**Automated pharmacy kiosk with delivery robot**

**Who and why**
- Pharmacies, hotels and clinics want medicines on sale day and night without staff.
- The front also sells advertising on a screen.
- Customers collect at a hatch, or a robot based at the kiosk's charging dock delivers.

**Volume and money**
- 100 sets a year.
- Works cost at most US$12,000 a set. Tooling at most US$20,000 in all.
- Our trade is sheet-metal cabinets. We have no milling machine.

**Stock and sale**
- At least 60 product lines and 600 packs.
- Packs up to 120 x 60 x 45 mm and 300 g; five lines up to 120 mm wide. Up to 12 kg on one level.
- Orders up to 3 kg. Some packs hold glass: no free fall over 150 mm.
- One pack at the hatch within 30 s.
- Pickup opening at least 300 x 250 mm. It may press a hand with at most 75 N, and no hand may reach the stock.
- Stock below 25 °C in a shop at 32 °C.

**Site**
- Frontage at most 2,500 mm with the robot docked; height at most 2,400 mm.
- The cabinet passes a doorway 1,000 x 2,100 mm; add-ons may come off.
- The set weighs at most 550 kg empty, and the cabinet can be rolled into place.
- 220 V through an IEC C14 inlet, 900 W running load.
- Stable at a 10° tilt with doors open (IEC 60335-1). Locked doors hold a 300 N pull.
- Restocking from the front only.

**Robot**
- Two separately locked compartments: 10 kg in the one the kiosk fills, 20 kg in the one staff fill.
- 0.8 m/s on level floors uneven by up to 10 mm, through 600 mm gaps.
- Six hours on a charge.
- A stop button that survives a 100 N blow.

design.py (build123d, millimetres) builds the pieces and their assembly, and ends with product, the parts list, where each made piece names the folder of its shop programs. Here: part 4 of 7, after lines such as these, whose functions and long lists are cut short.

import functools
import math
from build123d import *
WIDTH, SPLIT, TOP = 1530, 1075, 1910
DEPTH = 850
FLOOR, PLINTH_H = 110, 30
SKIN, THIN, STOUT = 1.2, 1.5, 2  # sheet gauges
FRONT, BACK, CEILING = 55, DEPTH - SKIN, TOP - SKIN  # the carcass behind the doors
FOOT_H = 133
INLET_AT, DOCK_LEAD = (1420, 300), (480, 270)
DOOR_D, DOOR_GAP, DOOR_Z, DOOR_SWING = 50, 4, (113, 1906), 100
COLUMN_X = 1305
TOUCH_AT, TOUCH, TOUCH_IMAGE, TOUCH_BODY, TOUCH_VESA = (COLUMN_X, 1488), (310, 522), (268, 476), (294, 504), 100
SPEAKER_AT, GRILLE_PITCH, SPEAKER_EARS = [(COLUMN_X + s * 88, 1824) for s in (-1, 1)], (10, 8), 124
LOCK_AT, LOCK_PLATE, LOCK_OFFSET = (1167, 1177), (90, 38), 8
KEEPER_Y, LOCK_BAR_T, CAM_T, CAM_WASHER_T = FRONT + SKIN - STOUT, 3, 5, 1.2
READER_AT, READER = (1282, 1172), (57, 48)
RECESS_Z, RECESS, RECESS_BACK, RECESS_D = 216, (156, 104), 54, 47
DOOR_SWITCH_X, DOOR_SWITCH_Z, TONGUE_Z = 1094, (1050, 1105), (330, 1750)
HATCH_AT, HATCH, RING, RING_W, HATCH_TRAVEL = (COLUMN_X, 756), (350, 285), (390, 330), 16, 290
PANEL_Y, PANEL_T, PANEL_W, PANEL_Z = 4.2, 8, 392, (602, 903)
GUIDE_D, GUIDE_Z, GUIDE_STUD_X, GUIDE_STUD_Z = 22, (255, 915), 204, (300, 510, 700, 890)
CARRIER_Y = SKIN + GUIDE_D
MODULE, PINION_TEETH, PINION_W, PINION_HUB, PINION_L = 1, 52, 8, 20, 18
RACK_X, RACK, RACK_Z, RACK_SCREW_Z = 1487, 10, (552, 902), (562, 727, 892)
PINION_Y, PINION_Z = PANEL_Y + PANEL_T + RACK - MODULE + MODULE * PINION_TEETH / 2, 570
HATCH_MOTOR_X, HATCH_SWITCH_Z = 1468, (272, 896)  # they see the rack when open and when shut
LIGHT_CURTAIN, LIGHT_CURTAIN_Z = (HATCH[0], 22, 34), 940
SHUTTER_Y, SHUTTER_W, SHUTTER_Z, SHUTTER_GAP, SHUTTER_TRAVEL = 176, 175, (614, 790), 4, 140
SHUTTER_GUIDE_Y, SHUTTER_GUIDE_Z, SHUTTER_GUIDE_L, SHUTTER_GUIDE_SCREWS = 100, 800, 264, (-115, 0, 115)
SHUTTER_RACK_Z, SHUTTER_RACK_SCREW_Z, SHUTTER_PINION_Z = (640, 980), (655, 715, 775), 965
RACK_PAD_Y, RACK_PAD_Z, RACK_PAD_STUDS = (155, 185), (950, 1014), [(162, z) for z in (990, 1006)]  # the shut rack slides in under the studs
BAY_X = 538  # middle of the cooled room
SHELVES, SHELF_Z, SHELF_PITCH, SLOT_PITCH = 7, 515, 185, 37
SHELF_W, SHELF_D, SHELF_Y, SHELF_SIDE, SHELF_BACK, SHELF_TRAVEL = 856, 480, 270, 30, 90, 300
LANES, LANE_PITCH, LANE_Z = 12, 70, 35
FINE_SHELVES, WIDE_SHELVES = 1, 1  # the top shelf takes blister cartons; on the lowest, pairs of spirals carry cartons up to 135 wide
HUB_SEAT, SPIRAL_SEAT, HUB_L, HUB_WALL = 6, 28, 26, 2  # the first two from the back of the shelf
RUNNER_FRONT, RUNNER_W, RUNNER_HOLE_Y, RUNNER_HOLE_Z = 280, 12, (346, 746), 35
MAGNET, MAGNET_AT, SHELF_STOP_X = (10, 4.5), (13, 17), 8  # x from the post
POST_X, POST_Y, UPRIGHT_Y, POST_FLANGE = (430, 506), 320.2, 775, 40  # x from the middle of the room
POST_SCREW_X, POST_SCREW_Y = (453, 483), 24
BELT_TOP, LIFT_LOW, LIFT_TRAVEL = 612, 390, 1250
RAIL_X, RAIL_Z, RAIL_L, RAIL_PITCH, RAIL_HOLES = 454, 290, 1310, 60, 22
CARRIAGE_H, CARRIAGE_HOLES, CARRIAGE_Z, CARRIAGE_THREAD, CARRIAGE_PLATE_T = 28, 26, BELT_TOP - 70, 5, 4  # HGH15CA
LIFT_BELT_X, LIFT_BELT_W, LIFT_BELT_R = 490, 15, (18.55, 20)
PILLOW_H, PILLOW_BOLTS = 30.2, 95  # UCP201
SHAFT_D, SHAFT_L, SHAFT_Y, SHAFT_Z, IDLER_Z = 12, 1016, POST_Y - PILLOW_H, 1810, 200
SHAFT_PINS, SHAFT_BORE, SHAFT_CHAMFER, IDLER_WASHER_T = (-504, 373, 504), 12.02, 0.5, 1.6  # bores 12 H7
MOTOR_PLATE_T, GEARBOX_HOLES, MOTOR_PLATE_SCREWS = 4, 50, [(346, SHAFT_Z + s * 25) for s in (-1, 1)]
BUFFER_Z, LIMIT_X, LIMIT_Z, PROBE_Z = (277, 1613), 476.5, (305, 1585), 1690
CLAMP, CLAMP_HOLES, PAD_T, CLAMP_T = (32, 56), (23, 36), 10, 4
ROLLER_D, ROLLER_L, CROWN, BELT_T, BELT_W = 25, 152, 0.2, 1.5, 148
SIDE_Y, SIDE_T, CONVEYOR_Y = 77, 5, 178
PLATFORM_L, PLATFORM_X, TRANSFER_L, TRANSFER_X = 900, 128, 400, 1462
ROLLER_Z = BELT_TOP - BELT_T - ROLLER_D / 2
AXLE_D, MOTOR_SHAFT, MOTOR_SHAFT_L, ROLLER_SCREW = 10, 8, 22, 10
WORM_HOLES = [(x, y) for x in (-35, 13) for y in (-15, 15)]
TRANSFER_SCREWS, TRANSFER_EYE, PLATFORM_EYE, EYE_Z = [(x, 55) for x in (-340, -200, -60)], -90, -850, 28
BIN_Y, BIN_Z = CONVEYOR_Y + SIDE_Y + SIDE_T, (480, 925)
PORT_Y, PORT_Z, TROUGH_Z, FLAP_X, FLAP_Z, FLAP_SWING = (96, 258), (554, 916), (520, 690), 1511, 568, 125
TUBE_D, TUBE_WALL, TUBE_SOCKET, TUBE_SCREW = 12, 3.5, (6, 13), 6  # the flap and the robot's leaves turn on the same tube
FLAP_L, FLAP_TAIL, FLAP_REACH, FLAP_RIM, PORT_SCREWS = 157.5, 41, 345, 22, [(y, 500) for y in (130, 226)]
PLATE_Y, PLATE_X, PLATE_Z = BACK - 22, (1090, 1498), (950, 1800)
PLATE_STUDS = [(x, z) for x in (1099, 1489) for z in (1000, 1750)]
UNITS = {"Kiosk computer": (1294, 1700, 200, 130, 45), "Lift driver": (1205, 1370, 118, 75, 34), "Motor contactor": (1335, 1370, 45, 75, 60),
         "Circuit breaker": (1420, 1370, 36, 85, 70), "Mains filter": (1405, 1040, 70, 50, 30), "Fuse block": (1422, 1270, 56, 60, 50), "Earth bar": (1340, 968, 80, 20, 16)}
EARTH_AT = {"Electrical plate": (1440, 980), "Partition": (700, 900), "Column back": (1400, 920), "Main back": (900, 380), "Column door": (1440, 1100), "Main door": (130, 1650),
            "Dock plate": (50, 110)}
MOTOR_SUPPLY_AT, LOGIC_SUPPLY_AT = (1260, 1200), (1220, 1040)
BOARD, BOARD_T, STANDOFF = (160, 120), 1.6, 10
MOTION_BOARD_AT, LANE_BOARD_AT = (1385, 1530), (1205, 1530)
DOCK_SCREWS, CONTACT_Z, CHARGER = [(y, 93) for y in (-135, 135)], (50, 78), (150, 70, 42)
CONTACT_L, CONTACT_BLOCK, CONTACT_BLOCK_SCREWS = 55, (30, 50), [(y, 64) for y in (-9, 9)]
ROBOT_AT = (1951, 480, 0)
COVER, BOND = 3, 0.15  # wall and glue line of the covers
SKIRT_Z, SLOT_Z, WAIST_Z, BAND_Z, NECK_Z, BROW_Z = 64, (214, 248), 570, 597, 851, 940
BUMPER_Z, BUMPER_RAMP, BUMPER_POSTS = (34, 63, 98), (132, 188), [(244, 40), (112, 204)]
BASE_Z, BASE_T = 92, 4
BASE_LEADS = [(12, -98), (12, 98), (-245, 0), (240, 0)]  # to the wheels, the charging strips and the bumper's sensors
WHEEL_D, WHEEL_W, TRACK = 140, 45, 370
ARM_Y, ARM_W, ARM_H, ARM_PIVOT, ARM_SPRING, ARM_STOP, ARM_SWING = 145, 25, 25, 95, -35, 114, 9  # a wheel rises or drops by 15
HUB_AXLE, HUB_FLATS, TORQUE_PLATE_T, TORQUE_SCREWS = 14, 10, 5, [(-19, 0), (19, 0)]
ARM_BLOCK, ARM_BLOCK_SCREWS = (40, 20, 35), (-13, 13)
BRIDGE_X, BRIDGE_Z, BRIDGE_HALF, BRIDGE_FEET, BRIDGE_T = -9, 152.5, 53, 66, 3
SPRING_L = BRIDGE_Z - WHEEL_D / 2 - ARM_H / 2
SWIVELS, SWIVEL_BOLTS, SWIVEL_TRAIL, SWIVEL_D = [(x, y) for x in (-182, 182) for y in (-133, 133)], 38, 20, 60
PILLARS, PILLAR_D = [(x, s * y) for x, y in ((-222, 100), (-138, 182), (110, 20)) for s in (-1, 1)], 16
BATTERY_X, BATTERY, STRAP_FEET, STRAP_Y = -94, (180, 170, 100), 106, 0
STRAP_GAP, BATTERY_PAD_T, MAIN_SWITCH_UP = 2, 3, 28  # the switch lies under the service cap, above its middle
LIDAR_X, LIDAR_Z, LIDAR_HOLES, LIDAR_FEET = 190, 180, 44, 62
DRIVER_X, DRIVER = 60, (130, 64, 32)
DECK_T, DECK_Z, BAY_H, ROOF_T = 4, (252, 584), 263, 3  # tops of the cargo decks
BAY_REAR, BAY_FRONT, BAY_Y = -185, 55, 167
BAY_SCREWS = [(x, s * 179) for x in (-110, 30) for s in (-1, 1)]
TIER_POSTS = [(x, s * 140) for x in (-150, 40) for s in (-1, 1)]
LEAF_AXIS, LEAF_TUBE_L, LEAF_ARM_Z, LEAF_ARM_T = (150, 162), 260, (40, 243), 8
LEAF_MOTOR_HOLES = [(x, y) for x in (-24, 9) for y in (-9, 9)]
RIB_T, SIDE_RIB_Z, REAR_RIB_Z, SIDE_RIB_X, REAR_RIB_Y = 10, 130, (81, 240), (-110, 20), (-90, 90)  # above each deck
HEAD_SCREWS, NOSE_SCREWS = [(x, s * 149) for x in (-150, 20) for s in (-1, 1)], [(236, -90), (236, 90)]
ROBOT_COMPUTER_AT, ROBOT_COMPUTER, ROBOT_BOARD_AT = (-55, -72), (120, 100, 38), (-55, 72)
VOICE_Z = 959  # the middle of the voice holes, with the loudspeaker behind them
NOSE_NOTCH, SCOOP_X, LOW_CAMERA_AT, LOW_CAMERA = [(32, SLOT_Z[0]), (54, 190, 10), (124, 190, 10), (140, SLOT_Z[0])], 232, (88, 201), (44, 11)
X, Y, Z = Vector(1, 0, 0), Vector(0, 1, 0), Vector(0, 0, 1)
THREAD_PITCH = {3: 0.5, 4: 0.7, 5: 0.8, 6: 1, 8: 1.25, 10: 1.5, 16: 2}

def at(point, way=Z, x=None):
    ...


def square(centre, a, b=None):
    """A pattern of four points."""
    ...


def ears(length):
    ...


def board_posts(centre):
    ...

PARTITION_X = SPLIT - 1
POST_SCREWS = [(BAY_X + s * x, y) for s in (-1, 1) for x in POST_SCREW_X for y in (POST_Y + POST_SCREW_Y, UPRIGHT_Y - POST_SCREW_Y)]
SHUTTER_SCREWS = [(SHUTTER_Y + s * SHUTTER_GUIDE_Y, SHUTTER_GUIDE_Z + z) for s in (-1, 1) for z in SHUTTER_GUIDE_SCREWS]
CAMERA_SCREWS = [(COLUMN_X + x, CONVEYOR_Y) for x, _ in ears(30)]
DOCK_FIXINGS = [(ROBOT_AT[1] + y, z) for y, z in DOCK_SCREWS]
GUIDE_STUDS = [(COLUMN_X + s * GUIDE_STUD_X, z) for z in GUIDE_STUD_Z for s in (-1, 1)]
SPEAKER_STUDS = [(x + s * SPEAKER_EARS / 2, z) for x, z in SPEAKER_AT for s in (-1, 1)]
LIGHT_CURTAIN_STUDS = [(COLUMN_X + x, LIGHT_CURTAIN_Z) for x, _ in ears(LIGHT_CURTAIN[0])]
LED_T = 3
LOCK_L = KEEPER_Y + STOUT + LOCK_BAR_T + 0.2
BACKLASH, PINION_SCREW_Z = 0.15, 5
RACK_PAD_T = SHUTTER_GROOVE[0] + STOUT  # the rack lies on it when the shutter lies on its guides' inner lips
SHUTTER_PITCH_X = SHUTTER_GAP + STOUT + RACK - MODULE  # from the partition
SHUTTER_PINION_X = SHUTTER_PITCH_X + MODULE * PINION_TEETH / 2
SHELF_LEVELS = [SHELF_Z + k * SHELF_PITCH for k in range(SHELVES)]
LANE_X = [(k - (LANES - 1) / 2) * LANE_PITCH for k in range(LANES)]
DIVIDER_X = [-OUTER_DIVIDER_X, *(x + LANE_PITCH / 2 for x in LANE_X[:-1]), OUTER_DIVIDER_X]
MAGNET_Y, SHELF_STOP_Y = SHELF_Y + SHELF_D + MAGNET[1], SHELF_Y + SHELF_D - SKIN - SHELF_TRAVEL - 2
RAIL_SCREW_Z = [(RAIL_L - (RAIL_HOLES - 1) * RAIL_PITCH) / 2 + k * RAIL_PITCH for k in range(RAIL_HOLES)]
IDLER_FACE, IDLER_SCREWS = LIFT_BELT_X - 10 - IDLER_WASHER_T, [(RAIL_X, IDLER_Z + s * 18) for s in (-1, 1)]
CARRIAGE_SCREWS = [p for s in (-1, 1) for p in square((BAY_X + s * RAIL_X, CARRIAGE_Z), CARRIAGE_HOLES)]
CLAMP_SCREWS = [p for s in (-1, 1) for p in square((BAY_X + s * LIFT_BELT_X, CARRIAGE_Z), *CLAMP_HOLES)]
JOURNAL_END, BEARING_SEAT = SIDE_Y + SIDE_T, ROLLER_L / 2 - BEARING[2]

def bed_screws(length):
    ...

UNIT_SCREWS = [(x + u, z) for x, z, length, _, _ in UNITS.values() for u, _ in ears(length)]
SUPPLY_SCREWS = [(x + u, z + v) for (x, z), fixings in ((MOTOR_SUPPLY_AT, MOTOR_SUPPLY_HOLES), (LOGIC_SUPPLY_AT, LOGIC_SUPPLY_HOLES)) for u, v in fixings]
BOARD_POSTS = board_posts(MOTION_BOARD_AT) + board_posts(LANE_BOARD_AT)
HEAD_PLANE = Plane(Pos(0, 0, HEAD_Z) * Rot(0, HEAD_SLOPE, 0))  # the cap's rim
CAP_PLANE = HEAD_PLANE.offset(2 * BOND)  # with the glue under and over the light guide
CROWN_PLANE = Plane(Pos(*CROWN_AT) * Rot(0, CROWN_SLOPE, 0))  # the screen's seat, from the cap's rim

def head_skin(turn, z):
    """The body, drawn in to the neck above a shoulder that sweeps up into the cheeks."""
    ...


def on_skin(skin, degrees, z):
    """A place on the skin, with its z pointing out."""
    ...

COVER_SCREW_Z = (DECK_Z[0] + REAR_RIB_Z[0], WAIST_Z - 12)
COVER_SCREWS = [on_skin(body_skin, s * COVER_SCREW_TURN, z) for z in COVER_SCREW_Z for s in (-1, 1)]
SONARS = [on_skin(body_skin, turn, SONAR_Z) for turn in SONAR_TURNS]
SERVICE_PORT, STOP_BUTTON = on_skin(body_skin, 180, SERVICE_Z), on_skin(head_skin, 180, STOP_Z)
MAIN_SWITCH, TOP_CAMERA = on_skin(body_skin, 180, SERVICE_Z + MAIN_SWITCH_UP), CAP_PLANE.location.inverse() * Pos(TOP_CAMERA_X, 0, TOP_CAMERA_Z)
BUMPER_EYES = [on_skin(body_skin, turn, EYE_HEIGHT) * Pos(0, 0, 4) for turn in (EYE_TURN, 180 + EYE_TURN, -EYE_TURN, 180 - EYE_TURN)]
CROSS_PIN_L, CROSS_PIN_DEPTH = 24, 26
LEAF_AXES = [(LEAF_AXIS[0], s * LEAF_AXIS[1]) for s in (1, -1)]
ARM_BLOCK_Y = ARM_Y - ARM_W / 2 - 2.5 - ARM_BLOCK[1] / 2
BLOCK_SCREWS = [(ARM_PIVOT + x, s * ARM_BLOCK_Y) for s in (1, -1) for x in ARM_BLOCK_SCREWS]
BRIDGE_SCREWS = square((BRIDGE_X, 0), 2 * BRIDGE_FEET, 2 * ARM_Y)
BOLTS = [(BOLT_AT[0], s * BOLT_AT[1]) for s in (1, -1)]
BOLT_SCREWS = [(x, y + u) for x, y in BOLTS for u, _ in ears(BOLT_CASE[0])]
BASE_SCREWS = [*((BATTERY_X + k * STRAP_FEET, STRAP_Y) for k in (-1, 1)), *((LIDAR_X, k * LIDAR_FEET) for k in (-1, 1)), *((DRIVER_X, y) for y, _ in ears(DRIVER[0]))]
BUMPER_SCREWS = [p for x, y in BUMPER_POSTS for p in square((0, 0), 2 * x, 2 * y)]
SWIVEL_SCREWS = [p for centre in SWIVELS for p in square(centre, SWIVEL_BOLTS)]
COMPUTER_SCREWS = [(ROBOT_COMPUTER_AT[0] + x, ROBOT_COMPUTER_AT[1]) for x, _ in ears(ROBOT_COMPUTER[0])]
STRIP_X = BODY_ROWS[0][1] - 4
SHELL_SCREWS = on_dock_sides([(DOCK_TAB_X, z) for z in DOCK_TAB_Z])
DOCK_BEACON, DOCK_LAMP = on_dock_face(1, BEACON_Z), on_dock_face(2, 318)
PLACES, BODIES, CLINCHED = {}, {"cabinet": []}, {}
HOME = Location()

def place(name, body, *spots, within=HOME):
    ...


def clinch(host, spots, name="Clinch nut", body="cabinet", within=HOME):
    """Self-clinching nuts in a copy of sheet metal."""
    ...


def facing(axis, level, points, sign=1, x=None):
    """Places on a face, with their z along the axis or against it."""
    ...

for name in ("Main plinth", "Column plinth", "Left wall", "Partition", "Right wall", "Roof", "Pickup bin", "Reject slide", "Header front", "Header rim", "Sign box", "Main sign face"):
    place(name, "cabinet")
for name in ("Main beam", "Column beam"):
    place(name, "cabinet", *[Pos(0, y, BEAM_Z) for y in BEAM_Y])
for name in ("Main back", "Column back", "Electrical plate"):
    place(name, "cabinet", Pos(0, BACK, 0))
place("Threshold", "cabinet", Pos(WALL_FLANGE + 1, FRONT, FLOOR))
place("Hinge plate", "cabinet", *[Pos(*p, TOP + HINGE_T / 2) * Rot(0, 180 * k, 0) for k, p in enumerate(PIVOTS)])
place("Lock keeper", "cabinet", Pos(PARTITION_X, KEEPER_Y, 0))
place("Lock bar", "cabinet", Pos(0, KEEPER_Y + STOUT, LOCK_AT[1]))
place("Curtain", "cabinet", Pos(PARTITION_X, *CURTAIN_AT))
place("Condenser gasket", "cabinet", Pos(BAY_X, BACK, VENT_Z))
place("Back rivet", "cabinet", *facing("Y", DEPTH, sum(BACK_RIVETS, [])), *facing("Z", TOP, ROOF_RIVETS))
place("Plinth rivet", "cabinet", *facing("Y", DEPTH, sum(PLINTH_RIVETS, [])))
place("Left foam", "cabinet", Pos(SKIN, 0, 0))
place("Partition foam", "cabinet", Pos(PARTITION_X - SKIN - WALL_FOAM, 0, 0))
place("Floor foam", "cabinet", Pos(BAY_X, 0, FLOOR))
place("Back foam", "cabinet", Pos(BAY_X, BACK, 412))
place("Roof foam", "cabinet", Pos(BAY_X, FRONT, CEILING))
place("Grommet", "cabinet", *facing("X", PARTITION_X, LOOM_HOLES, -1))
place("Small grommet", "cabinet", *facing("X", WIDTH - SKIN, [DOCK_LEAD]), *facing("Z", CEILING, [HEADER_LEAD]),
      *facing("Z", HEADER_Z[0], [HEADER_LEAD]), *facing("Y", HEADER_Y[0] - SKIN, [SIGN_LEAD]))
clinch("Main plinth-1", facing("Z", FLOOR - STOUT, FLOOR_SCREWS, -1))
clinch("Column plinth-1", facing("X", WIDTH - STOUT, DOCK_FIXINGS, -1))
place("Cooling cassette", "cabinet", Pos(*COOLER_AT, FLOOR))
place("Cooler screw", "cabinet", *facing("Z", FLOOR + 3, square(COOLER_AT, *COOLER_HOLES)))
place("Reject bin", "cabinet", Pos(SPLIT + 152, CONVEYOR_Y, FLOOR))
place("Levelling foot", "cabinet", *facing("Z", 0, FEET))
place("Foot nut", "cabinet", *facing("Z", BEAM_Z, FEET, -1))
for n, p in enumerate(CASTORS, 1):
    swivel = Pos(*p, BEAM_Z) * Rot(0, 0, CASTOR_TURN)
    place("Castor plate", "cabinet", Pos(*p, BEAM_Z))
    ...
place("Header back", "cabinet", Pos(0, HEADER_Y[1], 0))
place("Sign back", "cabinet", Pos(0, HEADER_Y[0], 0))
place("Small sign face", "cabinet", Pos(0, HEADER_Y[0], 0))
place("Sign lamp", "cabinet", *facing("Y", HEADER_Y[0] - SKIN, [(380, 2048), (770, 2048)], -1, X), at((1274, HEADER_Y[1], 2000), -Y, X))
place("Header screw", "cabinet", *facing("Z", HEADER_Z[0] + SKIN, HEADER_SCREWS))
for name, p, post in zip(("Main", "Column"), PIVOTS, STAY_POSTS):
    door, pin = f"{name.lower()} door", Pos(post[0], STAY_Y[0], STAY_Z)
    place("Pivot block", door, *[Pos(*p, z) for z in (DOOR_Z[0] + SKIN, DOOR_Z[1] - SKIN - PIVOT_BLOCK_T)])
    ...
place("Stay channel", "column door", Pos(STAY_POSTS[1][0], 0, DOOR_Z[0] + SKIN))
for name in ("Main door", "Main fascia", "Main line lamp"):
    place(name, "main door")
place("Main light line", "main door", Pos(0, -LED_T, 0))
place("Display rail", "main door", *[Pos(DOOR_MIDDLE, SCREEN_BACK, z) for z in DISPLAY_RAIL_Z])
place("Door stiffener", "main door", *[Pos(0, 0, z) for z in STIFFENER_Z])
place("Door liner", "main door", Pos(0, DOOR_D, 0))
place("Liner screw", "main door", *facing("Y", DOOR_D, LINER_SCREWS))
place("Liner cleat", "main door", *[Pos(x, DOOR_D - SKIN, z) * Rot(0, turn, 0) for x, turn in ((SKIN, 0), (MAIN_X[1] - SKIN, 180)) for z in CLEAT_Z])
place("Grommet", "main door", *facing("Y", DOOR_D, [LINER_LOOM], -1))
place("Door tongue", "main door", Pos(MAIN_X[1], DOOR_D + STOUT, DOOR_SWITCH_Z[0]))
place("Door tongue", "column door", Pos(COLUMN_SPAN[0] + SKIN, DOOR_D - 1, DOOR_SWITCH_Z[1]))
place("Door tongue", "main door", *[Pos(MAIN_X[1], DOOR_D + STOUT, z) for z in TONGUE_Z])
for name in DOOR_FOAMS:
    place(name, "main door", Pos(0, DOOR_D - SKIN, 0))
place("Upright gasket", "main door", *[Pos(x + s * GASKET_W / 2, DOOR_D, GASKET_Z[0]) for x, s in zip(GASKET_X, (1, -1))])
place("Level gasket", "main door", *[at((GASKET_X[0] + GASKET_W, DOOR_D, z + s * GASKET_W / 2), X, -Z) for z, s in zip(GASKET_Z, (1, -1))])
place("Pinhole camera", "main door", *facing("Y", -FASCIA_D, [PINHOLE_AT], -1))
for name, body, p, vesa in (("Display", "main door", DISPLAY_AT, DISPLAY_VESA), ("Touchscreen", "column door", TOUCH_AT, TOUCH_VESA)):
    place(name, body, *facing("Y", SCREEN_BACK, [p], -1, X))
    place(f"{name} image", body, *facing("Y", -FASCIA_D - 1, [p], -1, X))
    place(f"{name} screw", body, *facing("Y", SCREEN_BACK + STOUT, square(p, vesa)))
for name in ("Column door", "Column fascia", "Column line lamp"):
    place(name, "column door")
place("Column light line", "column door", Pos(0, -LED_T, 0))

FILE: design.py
place("Ring lamp", "column door", Pos(COLUMN_X, 0, HATCH_AT[1]))
place("Light ring", "column door", Pos(COLUMN_X, -LED_T, HATCH_AT[1]))
place("Reader window", "column door", Pos(READER_AT[0], 0, READER_AT[1]))
place("Scanner recess", "column door", Pos(COLUMN_X, SKIN, RECESS_Z))
place("Screen bracket", "column door", Pos(COLUMN_X, SKIN, TOUCH_AT[1]))
place("Speaker", "column door", *facing("Y", SKIN, SPEAKER_AT, 1, X))
place("Speaker stud", "column door", *facing("Y", 0, SPEAKER_STUDS))
place("Speaker nut", "column door", *facing("Y", SKIN + 2, SPEAKER_STUDS))
LOCK = facing("Y", 0, [LOCK_AT], -1, X)[0]
place("Lock case", "column door", LOCK)
place("Lock nut", "column door", *facing("Y", SKIN, [LOCK_AT]))
place("Lock handle", "lock", LOCK)
place("Lock keys", "lock", LOCK)
place("Lock cam", "lock", LOCK * Pos(0, 0, -LOCK_L - CAM_T))
place("Cam washer", "lock", *facing("Y", LOCK_L + CAM_T, [LOCK_AT]))
place("Cam screw", "lock", *facing("Y", LOCK_L + CAM_T + CAM_WASHER_T, [LOCK_AT]))

# ---- pickup hatch
HATCH_MOTOR = at((HATCH_MOTOR_X, PINION_Y, PINION_Z), X, Z)
PINION = Pos(0, 0, RACK_X - HATCH_MOTOR_X + PINION_W / 2 - PINION_L)
SHUTTER_MOTOR = at((PARTITION_X + SHUTTER_PINION_X, SHUTTER_Y + RACK_X - HATCH_MOTOR_X, SHUTTER_PINION_Z), -Y, -Z)
place("Left hatch guide", "column door", Pos(COLUMN_X - GUIDE_STUD_X, SKIN, 0))
place("Right hatch guide", "column door", Pos(COLUMN_X + GUIDE_STUD_X, SKIN, 0))
place("Guide stud", "column door", *facing("Y", 0, GUIDE_STUDS))
place("Guide nut", "column door", *facing("Y", CARRIER_Y + STOUT, GUIDE_STUDS[:4] + GUIDE_STUDS[5::2]), *facing("Y", CARRIER_Y, GUIDE_STUDS[4::2]))
for name in ("Hatch carrier", "Switch plate"):
    place(name, "column door", Pos(COLUMN_X, CARRIER_Y, 0))
place("Hatch motor bracket", "column door", Pos(HATCH_MOTOR.position))
for name, body, motor in (("Hatch", "column door", HATCH_MOTOR), ("Shutter", "cabinet", SHUTTER_MOTOR)):
    wheel = f"{name.lower()} pinion"
    place(f"{name} motor", body, motor)
    place(f"{name} motor screw", body, *facing("Z", STOUT, WORM_HOLES), within=motor)
    place(f"{name} motor shaft", wheel, motor)
    place("Hatch pinion", wheel, motor * PINION)
    place("Pinion screw", wheel, motor * PINION * at((-9, 0, PINION_SCREW_Z), -X))
place("Light curtain", "column door", *facing("Y", SKIN, [(COLUMN_X, LIGHT_CURTAIN_Z)], 1, -X))
place("Light curtain stud", "column door", *facing("Y", 0, LIGHT_CURTAIN_STUDS))
place("Light curtain nut", "column door", *facing("Y", SKIN + 2, LIGHT_CURTAIN_STUDS))
place("Hatch panel", "hatch", Pos(COLUMN_X, PANEL_Y, 0))
place("Hatch rack", "hatch", Pos(RACK_X, PANEL_Y + PANEL_T + RACK - MODULE, PINION_Z))
place("Rack screw", "hatch", *facing("Y", PANEL_Y, [(RACK_X, z) for z in RACK_SCREW_Z], -1))
for name, body, face, seat, points in (("Hatch switch", "column door", CARRIER_Y, CARRIER_Y, [(RACK_X, z) for z in HATCH_SWITCH_Z]),
                                       ("Door switch", "cabinet", DOOR_D + 3.5, KEEPER_Y, [(DOOR_SWITCH_X, DOOR_SWITCH_Z[0])]),
                                       ("Door switch", "cabinet", DOOR_D + 0.5, KEEPER_Y, [(DOOR_SWITCH_X, DOOR_SWITCH_Z[1])]),
                                       ("Lift switch", "cabinet", SHAFT_Y - LIFT_BELT_R[0] + CLAMP_T + 2, POST_Y, [(BAY_X + LIMIT_X, z) for z in LIMIT_Z])):
    place(name, body, *facing("Y", face, points))
    place(f"{name} nut", body, *facing("Y", seat + STOUT, points))
place("Climate probe", "cabinet", *facing("Y", POST_Y - 18, [(BAY_X + LIMIT_X, PROBE_Z)]))
place("Probe nut", "cabinet", *facing("Y", POST_Y + STOUT, [(BAY_X + LIMIT_X, PROBE_Z)]))
place("Sensor lock nut", "cabinet", *facing("Y", POST_Y, [(BAY_X + LIMIT_X, z) for z in (*LIMIT_Z, PROBE_Z)], -1, Z))

# ---- shutter
place("Shutter bracket", "cabinet", Pos(SHUTTER_MOTOR.position - X * SHUTTER_PINION_X))
place("Shutter guide", "cabinet", *[Pos(PARTITION_X, SHUTTER_Y + s * SHUTTER_GUIDE_Y, SHUTTER_GUIDE_Z) * Rot(90 + 90 * s, 0, 0) for s in (-1, 1)])
place("Shutter guide screw", "cabinet", *facing("X", PARTITION_X - SKIN, SHUTTER_SCREWS, -1))
place("Rack pad", "cabinet", Pos(PARTITION_X, 0, 0))
place("Rack pad stud", "cabinet", *facing("X", PARTITION_X - SKIN, RACK_PAD_STUDS))
place("Rack pad nut", "cabinet", *facing("X", PARTITION_X + RACK_PAD_T, RACK_PAD_STUDS))
place("Shutter", "shutter", Pos(PARTITION_X + SHUTTER_GAP, SHUTTER_Y, 0))
place("Shutter rack", "shutter", Pos(PARTITION_X + SHUTTER_PITCH_X, SHUTTER_Y, SHUTTER_PINION_Z) * Rot(0, 0, -90))
place("Shutter rack screw", "shutter", *facing("X", PARTITION_X + SHUTTER_GAP, [(SHUTTER_Y, z) for z in SHUTTER_RACK_SCREW_Z], -1))

# ---- posts, shelves and lanes
place("Left lift post", "cabinet", Pos(BAY_X, POST_Y, 0))
place("Right lift post", "cabinet", Pos(BAY_X, POST_Y, 0))
place("Upright", "cabinet", *[Pos(BAY_X + s * sum(POST_X) / 2, UPRIGHT_Y, 0) for s in (-1, 1)])
place("Post screw", "cabinet", *facing("Z", FLOOR + STOUT, POST_SCREWS), *facing("Z", TOP, POST_SCREWS))
RACKS = [(-1, "Left lift post-1", "Upright-1"), (1, "Right lift post-1", "Upright-2")]
for s, post, upright in RACKS:
    for host, y in ((post, POST_Y + POST_SCREW_Y), (upright, UPRIGHT_Y - POST_SCREW_Y)):
        clinch(host, facing("Z", CEILING - STOUT, [(BAY_X + s * x, y) for x in POST_SCREW_X], -1))
    clinch(post, facing("Y", POST_Y + STOUT, [(BAY_X + s * x, z) for x, z in IDLER_SCREWS]))
clinch("Right lift post-1", facing("X", BAY_X + POST_X[0] + STOUT, MOTOR_PLATE_SCREWS))
for n, z in enumerate(SHELF_LEVELS, 1):
    for side, s in (("Left", -1), ("Right", 1)):
        fixings, magnet = [(y, z + RUNNER_HOLE_Z) for y in RUNNER_HOLE_Y], [(BAY_X + s * (POST_X[0] - MAGNET_AT[0]), z + MAGNET_AT[1])]
        place(f"{side} runner", "cabinet", Pos(BAY_X + s * POST_X[0], 0, z))
        place("Shelf magnet", "cabinet", *facing("Y", MAGNET_Y, magnet, -1))
        place("Magnet nut", "cabinet", *facing("Y", MAGNET_Y + STOUT, magnet))
        place("Shelf stop", "cabinet", Pos(BAY_X + s * (POST_X[0] - SHELF_STOP_X), SHELF_STOP_Y, z + SHELF_SIDE + 1 + STOUT))
        place("Runner screw", "cabinet", *facing("X", BAY_X + s * (POST_X[0] - STOUT), fixings, -s))
        place("Runner nut", "cabinet", *facing("X", BAY_X + s * (POST_X[0] + STOUT), fixings, s))
    shelf = Pos(BAY_X, SHELF_Y, z)
    place("Shelf", f"shelf {n}", shelf)
    place("Divider", f"shelf {n}", *[Pos(x, 0, SKIN) for x in DIVIDER_X[::2 if n <= WIDE_SHELVES else 1]], within=shelf)
    for k, x in enumerate(LANE_X, 1):
        lane, body = shelf * at((x, SHELF_D, LANE_Z), -Y, X), f"lane {(n - 1) * LANES + k}"
        place("Lane motor", f"shelf {n}", lane)
        lane *= Rot(0, 0, -90)  # the spiral's tip rests at the bottom
        place("Lane motor shaft", body, lane)
        place("Lane hub", body, lane * Pos(0, 0, SPIRAL_SEAT))
        place("Fine spiral" if n > SHELVES - FINE_SHELVES else "Coarse spiral", body, lane * Pos(0, 0, SPIRAL_SEAT))

# ---- lift
for n, s in enumerate((-1, 1), 1):
    x, belt_x = BAY_X + s * RAIL_X, BAY_X + s * LIFT_BELT_X
    bolts = [(x, SHAFT_Z + k * PILLOW_BOLTS / 2) for k in (-1, 1)]
    place("Lift rail", "cabinet", at((x, POST_Y, RAIL_Z), -Y, Z))
    place("Rail screw", "cabinet", *facing("Y", POST_Y - 9.7, [(x, RAIL_Z + z) for z in RAIL_SCREW_Z], -1))
    place("Nut bar", "cabinet", Pos(x, POST_Y + STOUT, 0))
    place("Buffer", "cabinet", *facing("Y", POST_Y, [(x, z) for z in BUFFER_Z], -1))
    place("Pillow block", "cabinet", at((x, SHAFT_Y, SHAFT_Z), X, Z))
    place("Pillow ring", "lift shaft", at((x, SHAFT_Y, SHAFT_Z), X, Z))
    place("Ring screw", "lift shaft", at((x + 15, SHAFT_Y - 14, SHAFT_Z), -Y))
    place("Pillow washer", "cabinet", *facing("Y", POST_Y - 14, bolts, -1))
    place("Pillow bolt", "cabinet", *facing("Y", POST_Y - 16, bolts, -1))
    place("Pillow nut", "cabinet", *facing("Y", POST_Y + STOUT, bolts))
    place("Lift pulley", "lift shaft", at((belt_x, SHAFT_Y, SHAFT_Z), X * s, Y))
    place("Lift belt", "cabinet", at((belt_x, SHAFT_Y, SHAFT_Z), X, Z))
    place("Lift idler", f"lift idler {n}", at((belt_x, SHAFT_Y, IDLER_Z), X))
    place("Idler bracket", "cabinet", Pos(BAY_X + s * IDLER_FACE, POST_Y, IDLER_Z) * Rot(0, 90 - 90 * s, 0))
    for name, seat, way in (("Idler washer", 0, s), ("Idler pin", IDLER_WASHER_T, s), ("Idler nut", -3, -s)):
        place(name, "cabinet", at((BAY_X + s * (IDLER_FACE + seat), SHAFT_Y, IDLER_Z), X * way))
    place("Tension screw", "cabinet", *facing("Y", POST_Y - 3, [(BAY_X + s * u, z) for u, z in IDLER_SCREWS], -1))
    place("Lift carriage", "lift", at((x, POST_Y, CARRIAGE_Z), -Y, Z))
    place("Carriage spacer", "lift", at((x, POST_Y - CARRIAGE_H, CARRIAGE_Z), -Y, Z))
    place("Carriage plate", "lift", at((x, BIN_Y - SIDE_T, CARRIAGE_Z), -Y, Z))
    place("Belt pad", "lift", at((belt_x, BIN_Y, CARRIAGE_Z), Y, X))
    place("Belt clamp", "lift", at((belt_x, SHAFT_Y - LIFT_BELT_R[0], CARRIAGE_Z), Y, X))
LIFT_MOTOR = at((BAY_X + POST_X[0] - MOTOR_PLATE_T, SHAFT_Y, SHAFT_Z), X, Y)
place("Lift shaft", "lift shaft", Pos(BAY_X, SHAFT_Y, SHAFT_Z))
place("Shaft pin", "lift shaft", *facing("Y", SHAFT_Y + 10, [(BAY_X + x, SHAFT_Z) for x in SHAFT_PINS], -1))
place("Lift motor", "cabinet", LIFT_MOTOR)
place("Lift motor sleeve", "lift shaft", LIFT_MOTOR)
place("Lift motor plate", "cabinet", LIFT_MOTOR)
place("Gearbox screw", "cabinet", *facing("Z", MOTOR_PLATE_T, square((0, 0), GEARBOX_HOLES)), within=LIFT_MOTOR)
place("Motor plate screw", "cabinet", *facing("X", LIFT_MOTOR.position.X, MOTOR_PLATE_SCREWS, -1))
place("Carriage screw", "lift", *facing("Y", BIN_Y - SIDE_T - CARRIAGE_PLATE_T, CARRIAGE_SCREWS, -1))
place("Clamp screw", "lift", *facing("Y", BIN_Y - SIDE_T, CLAMP_SCREWS, -1))

# ---- conveyors
PLATFORM = Pos(PLATFORM_X, CONVEYOR_Y, ROLLER_Z) * Rot(0, 0, 180)
place("Platform apron", "lift", PLATFORM)
for name, body, length, eye_x, apron, frame in (("Platform", "lift", PLATFORM_L, PLATFORM_EYE, SKIN, PLATFORM),
                                                ("Transfer", "cabinet", TRANSFER_L, TRANSFER_EYE, 0, Pos(TRANSFER_X, CONVEYOR_Y, ROLLER_Z))):
    roller, idler = f"{name.lower()} belt", f"{name.lower()} idler"
    drive_end, idle_end, motor = frame * at((0, 0, 0), Y, Z), frame * at((-length, 0, 0), Y, Z), frame * at((0, JOURNAL_END, 0), -Y, Z)
    place(f"{name} fence", body, frame * Pos(0, SIDE_Y, 0))
    place(f"{name} beam", body, frame * Pos(0, -JOURNAL_END, 0))
    place(f"{name} bed", body, frame)
    place(f"{name} belt", body, frame * at((0, 0, 0), Y, X))
    for s, sheet in ((1, 0), (-1, apron)):
        place(f"{name} bed screw", body, *facing("Y", s * (JOURNAL_END + sheet), bed_screws(length), s), within=frame)
        place("Axle screw", body, frame * at((-length, s * JOURNAL_END, 0), Y * s))
    place("Belt motor", body, motor)
    place("Belt motor screw", body, *facing("Z", SIDE_T, WORM_HOLES), within=motor)
    place("Belt motor shaft", roller, motor)
    place("Drive roller", roller, drive_end)
    place("Roller screw", roller, drive_end * at((-11, 0, ROLLER_L / 2 - ROLLER_SCREW), -X))
    place("Idler roller", idler, idle_end)
    place("Idler axle", body, idle_end)
    for seat, inner, outer in ((drive_end * Pos(0, 0, -JOURNAL_END), roller, body), (idle_end * Pos(0, 0, BEARING_SEAT), body, idler), (idle_end * Pos(0, 0, -ROLLER_L / 2), body, idler)):
        place("Bearing inner", inner, seat)
        place("Bearing outer", outer, seat)
    place("Belt eye", body, frame * at((eye_x, SIDE_Y, EYE_Z), Y))
    place("Belt eye nut", body, frame * at((eye_x, JOURNAL_END, EYE_Z), Y))
BIN_FIXINGS = [(TRANSFER_X + x, ROLLER_Z + z) for x, z in TRANSFER_SCREWS]
place("Transfer screw", "cabinet", *facing("Y", BIN_Y - SIDE_T, BIN_FIXINGS, -1))
clinch("Pickup bin-1", facing("Y", BIN_Y + STOUT, BIN_FIXINGS))
place("Check camera", "cabinet", Pos(COLUMN_X, CONVEYOR_Y, BIN_Z[1] + STOUT))
place("Camera screw", "cabinet", *facing("Z", BIN_Z[1] + STOUT + 2, CAMERA_SCREWS))
clinch("Pickup bin-1", facing("Z", BIN_Z[1], CAMERA_SCREWS, -1), "Small clinch nut")
place("Order carton", "carton", Pos(780, CONVEYOR_Y, BELT_TOP))
place("Carton", "cabinet", at((WIDTH + 14, 72, 75), X, Z))

# ---- side port
FLAP_MOTOR = at((FLAP_X, PORT_Y[0] - STOUT, FLAP_Z), Y, -Z)
FLAP = at((FLAP_X, PORT_Y[1] - 1.3 - FLAP_L, FLAP_Z), Y, -Z)
place("Port trough", "cabinet", Pos(FLAP_X, 0, FLAP_Z))
place("Port screw", "cabinet", *facing("X", WIDTH, PORT_SCREWS))
clinch("Port trough-1", facing("X", WIDTH - SKIN - STOUT, PORT_SCREWS, -1))
place("Flap motor", "cabinet", FLAP_MOTOR)
place("Flap motor screw", "cabinet", *facing("Z", STOUT, LEAF_MOTOR_HOLES), within=FLAP_MOTOR)
place("Flap bush", "cabinet", at((FLAP_X, PORT_Y[1], FLAP_Z), -Y))
place("Flap motor shaft", "side flap", FLAP_MOTOR)
place("Flap tube", "side flap", FLAP)
place("Port flap", "side flap", Pos(FLAP.position - X * (TUBE_D / 2)))
place("Flap screw", "side flap", FLAP * at((-6.5, 0, TUBE_SCREW), -X))
place("Flap pin", "side flap", FLAP * Pos(0, 0, FLAP_L - TUBE_SOCKET[1]))

# ---- electrics and dock
for name, p in (*UNITS.items(), ("Motor supply", MOTOR_SUPPLY_AT), ("Logic supply", LOGIC_SUPPLY_AT)):
    place(name, "cabinet", *facing("Y", PLATE_Y, [p[:2]], -1, X))
BOARD_Y = PLATE_Y + STOUT - STANDOFF
place("Unit screw", "cabinet", *facing("Y", PLATE_Y - 2, UNIT_SCREWS, -1))
clinch("Electrical plate-1", facing("Y", PLATE_Y + STOUT, UNIT_SCREWS), "Small clinch nut")
place("Supply screw", "cabinet", *facing("Y", PLATE_Y + STOUT, SUPPLY_SCREWS))
place("Plate stud", "cabinet", *facing("Y", DEPTH, PLATE_STUDS, -1))
place("Plate nut", "cabinet", *facing("Y", BACK - STOUT, PLATE_STUDS, -1))
place("Standoff", "cabinet", *facing("Y", PLATE_Y + STOUT, BOARD_POSTS, -1))
place("Board screw", "cabinet", *facing("Y", BOARD_Y - BOARD_T, BOARD_POSTS, -1))
place("Motion board", "cabinet", *facing("Y", BOARD_Y, [MOTION_BOARD_AT], -1, X))
place("Lane board", "cabinet", *facing("Y", BOARD_Y, [LANE_BOARD_AT], -1, X))
place("Mains inlet", "cabinet", *facing("Y", DEPTH, [INLET_AT], 1, -X))
DOCK, ROBOT = Pos(WIDTH, ROBOT_AT[1], 0), Pos(*ROBOT_AT)
for name in ("Dock plate", "Dock shell", "Contact block"):
    place(name, "cabinet", DOCK)
place("Contact block screw", "cabinet", *facing("X", 0, CONTACT_BLOCK_SCREWS, -1), within=DOCK)
place("Shell screw", "cabinet", *[spot * Pos(0, 0, BOND) for spot in SHELL_SCREWS], within=DOCK)  # the formed wall may be this much thicker
place("Dock beacon", "cabinet", DOCK * DOCK_BEACON)
place("Dock lamp", "cabinet", DOCK * DOCK_LAMP)
place("Dock screw", "cabinet", *facing("X", WIDTH + STOUT, DOCK_FIXINGS))
place("Charger", "cabinet", DOCK * at((STOUT, 0, 180), X, Y))
for name, x in (("Charger stud", 0), ("Charger nut", STOUT + 2)):
    place(name, "cabinet", *facing("X", x, [(y, 180) for y, _ in ears(CHARGER[0])]), within=DOCK)
place("Dock contact", "cabinet", *facing("X", STRIP_X - THIN, [(0, z) for z in CONTACT_Z], -1), within=ROBOT)
EARTHED = {"Electrical plate": ("Y", PLATE_Y + STOUT, -1, STOUT), "Partition": ("X", PARTITION_X - SKIN, 1, SKIN), "Column back": ("Y", DEPTH, -1, SKIN), "Main back": ("Y", DEPTH, -1, SKIN),
           "Column door": ("Y", 0, 1, SKIN), "Main door": ("Y", 0, 1, SKIN), "Dock plate": ("X", 0, 1, STOUT)}  # the face under each stud's head, its way and its sheet
for host, (axis, level, sign, t) in EARTHED.items():
    for name, seat in (("Earth stud", level), ("Earth nut", level + sign * t)):
        place(name, host.lower() if host.lower() in BODIES else "cabinet", *facing(axis, seat, [EARTH_AT[host]], sign), within=DOCK if host == "Dock plate" else HOME)


# ---- robot
def aboard(name, *spots, body="robot"):
    place(name, body, *spots, within=ROBOT)


PLATE_TOP, FLIP, ABOUT = BASE_Z + BASE_T, Rot(180, 0, 0), Rot(0, 0, 180)
aboard("Base plate", Pos(0, 0, BASE_Z))
for n, s in enumerate((1, -1), 1):
    arm, axle = f"wheel arm {n}", at((0, s * TRACK / 2, WHEEL_D / 2), Y * s, Z)
    aboard("Arm block", Pos(ARM_PIVOT, s * ARM_BLOCK_Y, BASE_Z))
    aboard("Arm pin", at((ARM_PIVOT, s * (ARM_BLOCK_Y + ARM_BLOCK[1] / 2), WHEEL_D / 2), Y * s))
    aboard("Wheel arm", Pos(0, s * ARM_Y, WHEEL_D / 2), body=arm)
    aboard("Arm bush", *[at((ARM_PIVOT, s * ARM_Y + k * ARM_W / 2, WHEEL_D / 2), Y * k) for k in (-1, 1)], body=arm)
    aboard("Hub stator", axle, body=arm)
    inside = at((0, s * (ARM_Y - ARM_W / 2), WHEEL_D / 2), Y * -s, X)
    aboard("Torque plate", inside, body=arm)
    aboard("Torque screw", *[inside * Pos(*p, TORQUE_PLATE_T) for p in TORQUE_SCREWS], body=arm)
    aboard("Axle nut", inside * Pos(0, 0, TORQUE_PLATE_T), body=arm)
    aboard("Drop stop", Pos(ARM_STOP, s * ARM_Y, BRIDGE_Z - SPRING_L), body=arm)
    aboard("Spring buffer", Pos(ARM_SPRING, s * ARM_Y, BRIDGE_Z - SPRING_L), body=arm)
    aboard("Spring buffer", at((ARM_SPRING, s * ARM_Y, BRIDGE_Z), -Z))
    aboard("Wheel spring", Pos(ARM_SPRING, s * ARM_Y, BRIDGE_Z - SPRING_L))
    aboard("Spring bridge", Pos(BRIDGE_X, s * ARM_Y, PLATE_TOP))
    aboard("Hub rotor", axle, body=f"wheel {n}")
    aboard("Hub tyre", axle, body=f"wheel {n}")
for n, p in enumerate(SWIVELS, 1):
    aboard("Swivel plate", Pos(*p, BASE_Z))
    aboard("Swivel fork", Pos(*p, BASE_Z), body=f"swivel {n}")
    aboard("Swivel wheel", at((p[0] + SWIVEL_TRAIL, p[1], SWIVEL_D / 2), Y), body=f"swivel wheel {n}")
aboard("Base grommet", *facing("Z", PLATE_TOP, BASE_LEADS, -1))
aboard("Swivel screw", *facing("Z", BASE_Z - 3, SWIVEL_SCREWS, -1))
aboard("Block screw", *facing("Z", PLATE_TOP, BLOCK_SCREWS))
aboard("Base screw", *facing("Z", PLATE_TOP + STOUT, BASE_SCREWS))
aboard("Bridge screw", *facing("Z", PLATE_TOP + BRIDGE_T, BRIDGE_SCREWS))
aboard("Base pillar", *facing("Z", PLATE_TOP, PILLARS))
aboard("Pillar foot screw", *facing("Z", BASE_Z, PILLARS, -1))
aboard("Lower deck screw", *facing("Z", DECK_Z[0], PILLARS))
aboard("Battery", Pos(BATTERY_X, 0, PLATE_TOP))
aboard("Battery strap", Pos(BATTERY_X, STRAP_Y, PLATE_TOP))
aboard("Battery pad", Pos(BATTERY_X, STRAP_Y, PLATE_TOP + BATTERY[2] + STRAP_GAP))
aboard("Main switch", MAIN_SWITCH * Pos(0, 0, 0.02))
aboard("Main switch nut", MAIN_SWITCH * at((0, 0, -COVER - 0.02), -Z))
aboard("Wheel driver", Pos(DRIVER_X, 0, PLATE_TOP) * Rot(0, 0, 90))
aboard("Lidar bracket", Pos(LIDAR_X, 0, PLATE_TOP))
aboard("Lidar", Pos(LIDAR_X, 0, LIDAR_Z))
aboard("Lidar screw", *facing("Z", LIDAR_Z - STOUT, square((LIDAR_X, 0), LIDAR_HOLES), -1))

for tier, (name, z) in enumerate(zip(("Lower", "Upper"), DECK_Z)):
    roof = z + BAY_H + ROOF_T
    aboard(f"{name} deck", Pos(0, 0, z))
    aboard("Bay liner", Pos(0, 0, z))
    aboard(f"{name} roof", Pos(0, 0, z + BAY_H))
    aboard("Bay screw", *facing("Z", z + STOUT, BAY_SCREWS))
    aboard("Roof screw", *facing("Z", roof, BAY_SCREWS))
    aboard("Bolt screw", *facing("Z", roof + 2, BOLT_SCREWS))
    aboard(f"{name} side rib", Pos(0, 0, z + SIDE_RIB_Z), Pos(0, 0, z + SIDE_RIB_Z) * FLIP)
    aboard("Rear rib screw", *facing("X", BAY_REAR + STOUT, [(y, z + REAR_RIB_Z[0]) for y in REAR_RIB_Y]))
    for side, s, p, bolt, turn in zip(("Left", "Right"), (1, -1), LEAF_AXES, BOLTS, (HOME, FLIP)):
        leaf, motor = f"{side} {name} leaf".lower(), at((*p, roof), -Z, Y * s)
        tube = at((*p, z + 1), Z, Y * s)
        aboard("Side rib screw", *facing("Y", s * (BAY_Y - STOUT), [(x, z + SIDE_RIB_Z) for x in SIDE_RIB_X], -s))
        aboard("Leaf bush", Pos(*p, z))
        aboard("Leaf motor", motor)
        aboard("Bolt case", at((*bolt, roof), Z, Y))
        aboard("Leaf bolt", Pos(*bolt, roof), body=f"{leaf} bolt")
        aboard("Leaf motor screw", *[motor * spot for spot in facing("Z", ROOF_T, LEAF_MOTOR_HOLES)])
        aboard(leaf.capitalize(), body=leaf)
        aboard("Leaf motor shaft", motor, body=leaf)
        aboard("Leaf tube", tube, body=leaf)
        aboard("Leaf pin", Pos(*p, z - 6), body=leaf)
        aboard("Tube screw", tube * at((-6.5, 0, LEAF_TUBE_L - TUBE_SCREW), -X), body=leaf)
        for letter, height in zip("ABCD"[2 * tier:], LEAF_ARM_Z):
            aboard(f"Leaf arm {letter}", Pos(0, 0, z + height) * turn, body=leaf)
            aboard("Cross pin", at((p[0] - 14 + CROSS_PIN_L, p[1], z + height), -X), body=leaf)
LOWER_ROOF, UPPER_ROOF = (z + BAY_H + ROOF_T for z in DECK_Z)
CROWN_SEAT = CAP_PLANE.location * CROWN_PLANE.offset(0.2).location
aboard("Tier pillar", *facing("Z", LOWER_ROOF, TIER_POSTS))
aboard("Tier foot screw", *facing("Z", LOWER_ROOF - ROOF_T, TIER_POSTS, -1))
aboard("Upper deck screw", *facing("Z", DECK_Z[1], TIER_POSTS))
aboard("Robot computer", Pos(*ROBOT_COMPUTER_AT, UPPER_ROOF))
aboard("Computer screw", *facing("Z", UPPER_ROOF + 2, COMPUTER_SCREWS))
clinch("Upper roof-1", facing("Z", UPPER_ROOF - ROOF_T, COMPUTER_SCREWS, -1), "Small clinch nut", "robot", ROBOT)
aboard("Standoff", *facing("Z", UPPER_ROOF - ROOF_T, board_posts(ROBOT_BOARD_AT)))
aboard("Motion board", Pos(*ROBOT_BOARD_AT, UPPER_ROOF - ROOF_T + STANDOFF))
aboard("Board screw", *facing("Z", UPPER_ROOF - ROOF_T + STANDOFF + BOARD_T, board_posts(ROBOT_BOARD_AT)))
for name in ("Left lower cover", "Right lower cover", "Left upper cover", "Right upper cover", "Lower rear cover", "Upper rear cover", "Nose cover", "Camera scoop",
             "Waist band", "Head cover", "Left brow", "Right brow", "Sensor pod"):
    aboard(name)
for name, z in (("Low rear rib", COVER_SCREW_Z[0]), ("Waist rear rib", COVER_SCREW_Z[1]), ("Upper rear rib", DECK_Z[1] + REAR_RIB_Z[0]),
                ("Head rib", UPPER_ROOF + RIB_T / 2), ("Nose rib", PLATE_TOP + RIB_T / 2), ("Slot floor", SLOT_Z[0])):
    aboard(name, Pos(0, 0, z))
aboard("Waist rib screw", *facing("X", BAY_REAR + ROOF_T, [(y, COVER_SCREW_Z[1]) for y in REAR_RIB_Y]))
aboard("Cover screw", *COVER_SCREWS)
aboard("Head screw", *facing("Z", UPPER_ROOF - ROOF_T, HEAD_SCREWS, -1))
aboard("Nose screw", *facing("Z", BASE_Z, NOSE_SCREWS, -1))
aboard("Head cap", CAP_PLANE.location)
aboard("Light guide", HEAD_PLANE.offset(BOND).location)
aboard("Robot screen", CROWN_SEAT)
aboard("Robot screen image", CROWN_SEAT * Pos(0, 0, 1.5))
aboard("Depth camera", Pos(208, 0, BROW_Z + 14))
aboard("Sonar", *SONARS)
aboard("Low camera", *[Pos(SCOOP_X, s * LOW_CAMERA_AT[0], LOW_CAMERA_AT[1]) for s in (-1, 1)])
aboard("Top camera", CAP_PLANE.location * TOP_CAMERA)
aboard("Bumper eye", *[spot * Pos(0, 0, -0.25) for spot in BUMPER_EYES])
aboard("Contact edge", *[Pos(0, 0, BUMPER_Z[0]) * turn for turn in (HOME, ABOUT)])
aboard("Service cap", SERVICE_PORT)
aboard("Stop button", STOP_BUTTON * Pos(0, 0, 0.12))
aboard("Stop button nut", STOP_BUTTON * at((0, 0, -COVER - 0.03), -Z))
aboard("Robot speaker", on_skin(head_skin, 180, VOICE_Z) * at((0, 0, -COVER - BOND), -Z))
aboard("Left bumper", HOME, ABOUT)
aboard("Right bumper", HOME, ABOUT)
aboard("Bumper screw", *facing("Z", BASE_Z - 6, BUMPER_SCREWS, -1))
aboard("Corner light", *[Pos(0, 0, BUMPER_Z[2] - 6) * a * b for b in (HOME, FLIP) for a in (HOME, ABOUT)])
aboard("Charging strip", *facing("X", STRIP_X, [(0, z) for z in CONTACT_Z], -1, Y))

# ======================================================================== parts list
WHITE, VIOLET, GLOW = "#f1f1ee paint", "#463a8a plastic", "#fff6c2 plastic"
MADE = {
    ("steel DC01", WHITE): ["Main plinth", "Column plinth", "Left wall", "Partition", "Right wall", "Roof", "Threshold", "Main back", "Column back", "Lock keeper", "Pickup bin", "Reject slide", "Shutter bracket",
                            "Header front", "Header rim", "Header back", "Sign box", "Sign back", "Main door", "Main fascia", "Display rail", "Door stiffener", "Door liner",
                            "Door tongue", "Liner cleat", "Stay channel", "Lock bar", "Column door", "Column fascia", "Scanner recess", "Screen bracket", "Port trough", "Dock plate"],
    ("mild steel S235", WHITE): ["Main beam", "Column beam", "Hinge plate", "Pivot block", "Stay lug"],
    ("galvanised steel DX51D", "zinc steel"): ["Left lift post", "Right lift post", "Upright", "Left runner", "Right runner", "Shelf", "Divider", "Electrical plate", "Platform bed", "Platform apron", "Transfer bed",
                                               "Idler bracket", "Switch plate", "Shutter", "Spring bridge", "Battery strap", "Lidar bracket"],
    ("mild steel S235", "zinc steel"): ["Hatch carrier", "Hatch motor bracket", "Lock cam", "Belt clamp", "Carriage plate", "Torque plate", "Lift motor plate", "Hatch rack", "Shutter rack", "Main stay", "Column stay", "Stay post", "Nut bar"],
    ("mild steel S235", "black paint"): ["Base plate"],
    ("stainless steel 304", "stainless steel"): ["Coarse spiral", "Fine spiral", "Wheel spring"],
    ("free-cutting steel 11SMnPb30", "zinc steel"): ["Lift shaft", "Idler axle"],
    ("aluminium 6061-T6", "aluminium"): ["Carriage spacer", "Belt pad", "Platform fence", "Platform beam", "Transfer fence", "Transfer beam", "Drive roller", "Idler roller", "Wheel arm",
                                         "Arm block", "Base pillar", "Tier pillar", "Leaf tube", "Leaf arm A", "Leaf arm B", "Leaf arm C", "Leaf arm D", "Lower deck", "Upper deck"],
    ("aluminium 5052-H32", "aluminium"): ["Bay liner", "Lower roof", "Upper roof"],
    ("aluminium 5052-H32", WHITE): ["Port flap"],
    ("aluminium 6061-T6", WHITE): ["Flap tube"],
    ("brass C360", "brass"): ["Hatch pinion"],
    ("brass C260", "nickel"): ["Charging strip"],
    ("acetal (POM)", "white plastic"): ["Lane hub", "Left hatch guide", "Right hatch guide", "Shutter guide", "Rack pad", "Contact block"],
    ("foam", "#e6dcae plastic"): ["Left foam", "Partition foam", "Back foam", "Roof foam", "Floor foam", "Lower door foam", "Middle door foam", "Upper door foam"],
    ("foam", "black rubber"): ["Condenser gasket", "Battery pad"],
    ("rubber", "black rubber"): ["Curtain", "Upright gasket", "Level gasket"],
    ("acrylic", VIOLET): ["Main sign face", "Small sign face"],
    ("acrylic", GLOW): ["Main light line", "Column light line", "Light ring"],
    ("acrylic", "#f1f1ee plastic"): ["Reader window"],
    ("acrylic", "#9d9cab plastic"): ["Light guide"],
    ("acrylic", "#1b2377 plastic"): ["Corner light"],
    ("PC", "#6f76ad plastic"): ["Hatch panel"],
    ("ABS", "#f1f1ee plastic"): ["Left lower cover", "Right lower cover", "Left upper cover", "Right upper cover", "Lower rear cover", "Upper rear cover", "Nose cover", "Head cover",
                                 "Head cap", "Left lower leaf", "Right lower leaf", "Left upper leaf", "Right upper leaf", "Dock shell", "Slot floor",
                                 "Lower side rib", "Upper side rib", "Low rear rib", "Waist rear rib", "Upper rear rib", "Head rib", "Nose rib"],
    ("ABS", "#17191d plastic"): ["Waist band"],
    ("PA12", "#17191d plastic"): ["Sensor pod"],
    ("PA12", "#f1f1ee plastic"): ["Left brow", "Right brow", "Service cap", "Camera scoop"],
    ("PETG", "#2c2f33 plastic"): ["Left bumper", "Right bumper"],
    ("FR4", "green"): ["Motion board", "Lane board"],
}
# Set screws, shoulder screws and the machine screws of hatch, lock, lift, conveyors and robot get medium threadlocker, which no join names
STANDARD = {
    "TAPPING 4.2x9.5": ["Liner screw", "Transfer bed screw", "Roof screw"],
    "TAPPING 4.2x13": ["Side rib screw", "Rear rib screw", "Waist rib screw", "Cover screw", "Head screw", "Nose screw", "Shutter guide screw", "Platform bed screw", "Contact block screw", "Shell screw"],
    "ISO7380 M3x6": ["Board screw", "Lidar screw", "Flap motor screw", "Shutter rack screw"],
    "ISO7380 M3x8": ["Leaf motor screw"],
    "ISO7380 M3x12": ["Rack screw"],
    "ISO7380 M4x6": ["Supply screw", "Unit screw", "Base screw", "Bay screw", "Camera screw", "Bolt screw"],
    "ISO7380 M4x8": ["Hatch motor screw", "Computer screw", "Shutter motor screw", "Bridge screw"],
    "ISO7380 M4x12": ["Axle screw"],
    "ISO10642 M4x10": ["Belt motor screw", "Bumper screw"],
    "ISO7380 M5x6": ["Header screw", "Port screw"],
    "ISO7380 M5x8": ["Post screw", "Cooler screw", "Tension screw", "Dock screw", "Swivel screw", "Cam screw"],
    "ISO7380 M5x12": ["Gearbox screw", "Motor plate screw", "Transfer screw"],
    "ISO7380 M4x10": ["Touchscreen screw", "Shelf stop"],
    "ISO7380 M6x12": ["Display screw"],
    "ISO7380 M6x16": ["Block screw", "Pillar foot screw", "Lower deck screw", "Tier foot screw", "Upper deck screw"],
    "ISO4762 M4x16": ["Rail screw"],
    "ISO4762 M4x20": ["Clamp screw"],
    "ISO4762 M4x45": ["Carriage screw"],
    "ISO4762 M5x10": ["Runner screw"],
    "ISO4762 M8x12": ["Castor bolt"],
    "ISO4762 M8x20": ["Stay post screw"],
    "ISO4762 M10x30": ["Pillow bolt"],
    "ISO4762 M5x16": ["Torque screw"],
    "ISO4762 M6x12": ["Drop stop"],
    "ISO7089 M6": ["Idler washer"],
    "ISO7089 M10": ["Pillow washer"],
    "ISO4026 M3x4": ["Tube screw", "Flap screw"],
    "ISO4026 M4x6": ["Pinion screw"],
    "ISO4026 M4x8": ["Roller screw"],
    "ISO4026 M5x8": ["Ring screw"],
    "ISO4032 M4": ["Speaker nut", "Guide nut", "Charger nut", "Earth nut", "Light curtain nut", "Magnet nut", "Plate nut", "Rack pad nut"],
    "ISO4032 M5": ["Runner nut"],
    "CLINCH M4": ["Small clinch nut"],
    "CLINCH M5": ["Clinch nut"],
    "ISO4032 M10": ["Pillow nut"],
    "ISO4032 M6": ["Idler nut"],
    "ISO4035 M8x1": ["Hatch switch nut", "Door switch nut", "Lift switch nut", "Belt eye nut", "Probe nut"],
    "ISO4035 M16": ["Foot nut"],
    "STUD M4x10": ["Speaker stud", "Charger stud", "Earth stud", "Light curtain stud", "Plate stud"],
    "STUD M4x12": ["Rack pad stud"],
    "STUD M4x30": ["Guide stud"],
    "STANDOFF M3x10": ["Standoff"],
    "ISO2338 4x20": ["Shaft pin"],
    "ISO2338 6x20": ["Leaf pin", "Flap pin"],
    "BEARING 688": ["Bearing inner", "Bearing outer"],
}


def threads(points, d, start, end, male=False, pitch=None):
    return [{"male": male, "d": d, "pitch": pitch or THREAD_PITCH[d], "from": [*p, start], "to": [*p, end]} for p in points]


def unit(name, material, finish, grams, *tapped, **words):
    return {"bought": name, "material": material, "finish": finish, "grams": grams, **({"threads": sum(tapped, [])} if tapped else {}), **words}


def gearmotor(name, rating):
    return {name: unit(f"right-angle worm gear motor 24 V {rating}, D shaft 8 x 22", "zinc alloy", "zinc steel", 390, threads(WORM_HOLES, 4, 0, -7)),
            f"{name} shaft": unit(f"right-angle worm gear motor 24 V {rating}, D shaft 8 x 22", "steel", "steel", 19)}


MIDDLE = [(0, 0)]
LIFT_DRIVE = "worm gear motor 24 V 100 W, 20:1, 150 rpm, 3 N m, hollow shaft 12, with encoder and spring brake"
LANE_DRIVE = "vending gear motor 24 V 25 rpm, 1.5 N m, snap-in, with knurled D shaft, home switch and diode"
LEAF_DRIVE = "right-angle worm gear motor 24 V 10 rpm, 1 N m, with angle sensor, D shaft 6 x 16"
BOLT_DRIVE = "solenoid bolt 24 V 0.4 A, stroke 10, 5 N, sprung shut, with switch and diode"
HUB_DRIVE = "brushless hub motor 140 mm, 24 V 150 W, 5 N m, with encoder and solid tyre, axle M14 x 1.5 with two flats"
JACK_CASTOR, SWIVEL_CASTOR = "levelling castor, plate 90 x 90, wheel 63, 500 kg", "swivel castor, plate 50 x 50, wheel 60 x 22, 40 kg"
LINEAR_GUIDE, PILLOW, KEY_LOCK = "profile rail and carriage 15, standard, 1310 long, 11.4 kN", "plummer block with ball insert, bore 12, centre height 30.2", "vending machine handle lock with keys"
BIG_SCREEN, TOUCH_SCREEN, HEAD_SCREEN = "open-frame LCD display 49 inch, 220 V 90 W", "open-frame touch display 21.5 inch, 12 V 20 W", "touch display 10 inch with cover glass, 12 V 6 W"
BOUGHT = {
    "Castor plate": unit(JACK_CASTOR, "steel", "zinc steel", 330),
    "Castor body": unit(JACK_CASTOR, "aluminium", "#ddd6bd paint", 650, threads([(-22, 0)], 12, -78, -60, pitch=1.75)),
    "Castor jack": unit(JACK_CASTOR, "PA6", "#8f2a36 plastic", 110, threads(MIDDLE, 12, -79, -58, True, 1.75)),
    "Castor wheel": unit(JACK_CASTOR, "PA6", "#34373b plastic", 100),
    "Levelling foot": unit("levelling foot M16 x 100, base 56, 800 kg", "steel", "zinc steel", 370, threads(MIDDLE, 16, 33, FOOT_H, True)),
    "Back rivet": unit("blind rivet ISO 15979 4 x 6, dome head", "mild steel", "zinc steel", 1.1, set=True),
    "Plinth rivet": unit("blind rivet ISO 15979 4 x 8, dome head", "mild steel", "zinc steel", 1.3, set=True),
    "Grommet": unit("snap-in cable bush for a hole of 40", "PA6", "black plastic", 4),
    "Small grommet": unit("snap-in cable bush for a hole of 16", "PA6", "black plastic", 1),
    "Base grommet": unit("snap-in cable bush for a hole of 16 in a plate of 4", "PA6", "black plastic", 1),
    "Cooling cassette": unit("refrigeration cassette R290, 220 V 350 W, with fans, thermostat, probes and condensate evaporating pan", "steel", "zinc steel", 25000),
    "Reject bin": unit("Euro container 300 x 200 x 220", "PP", "#7d848b plastic", 750),
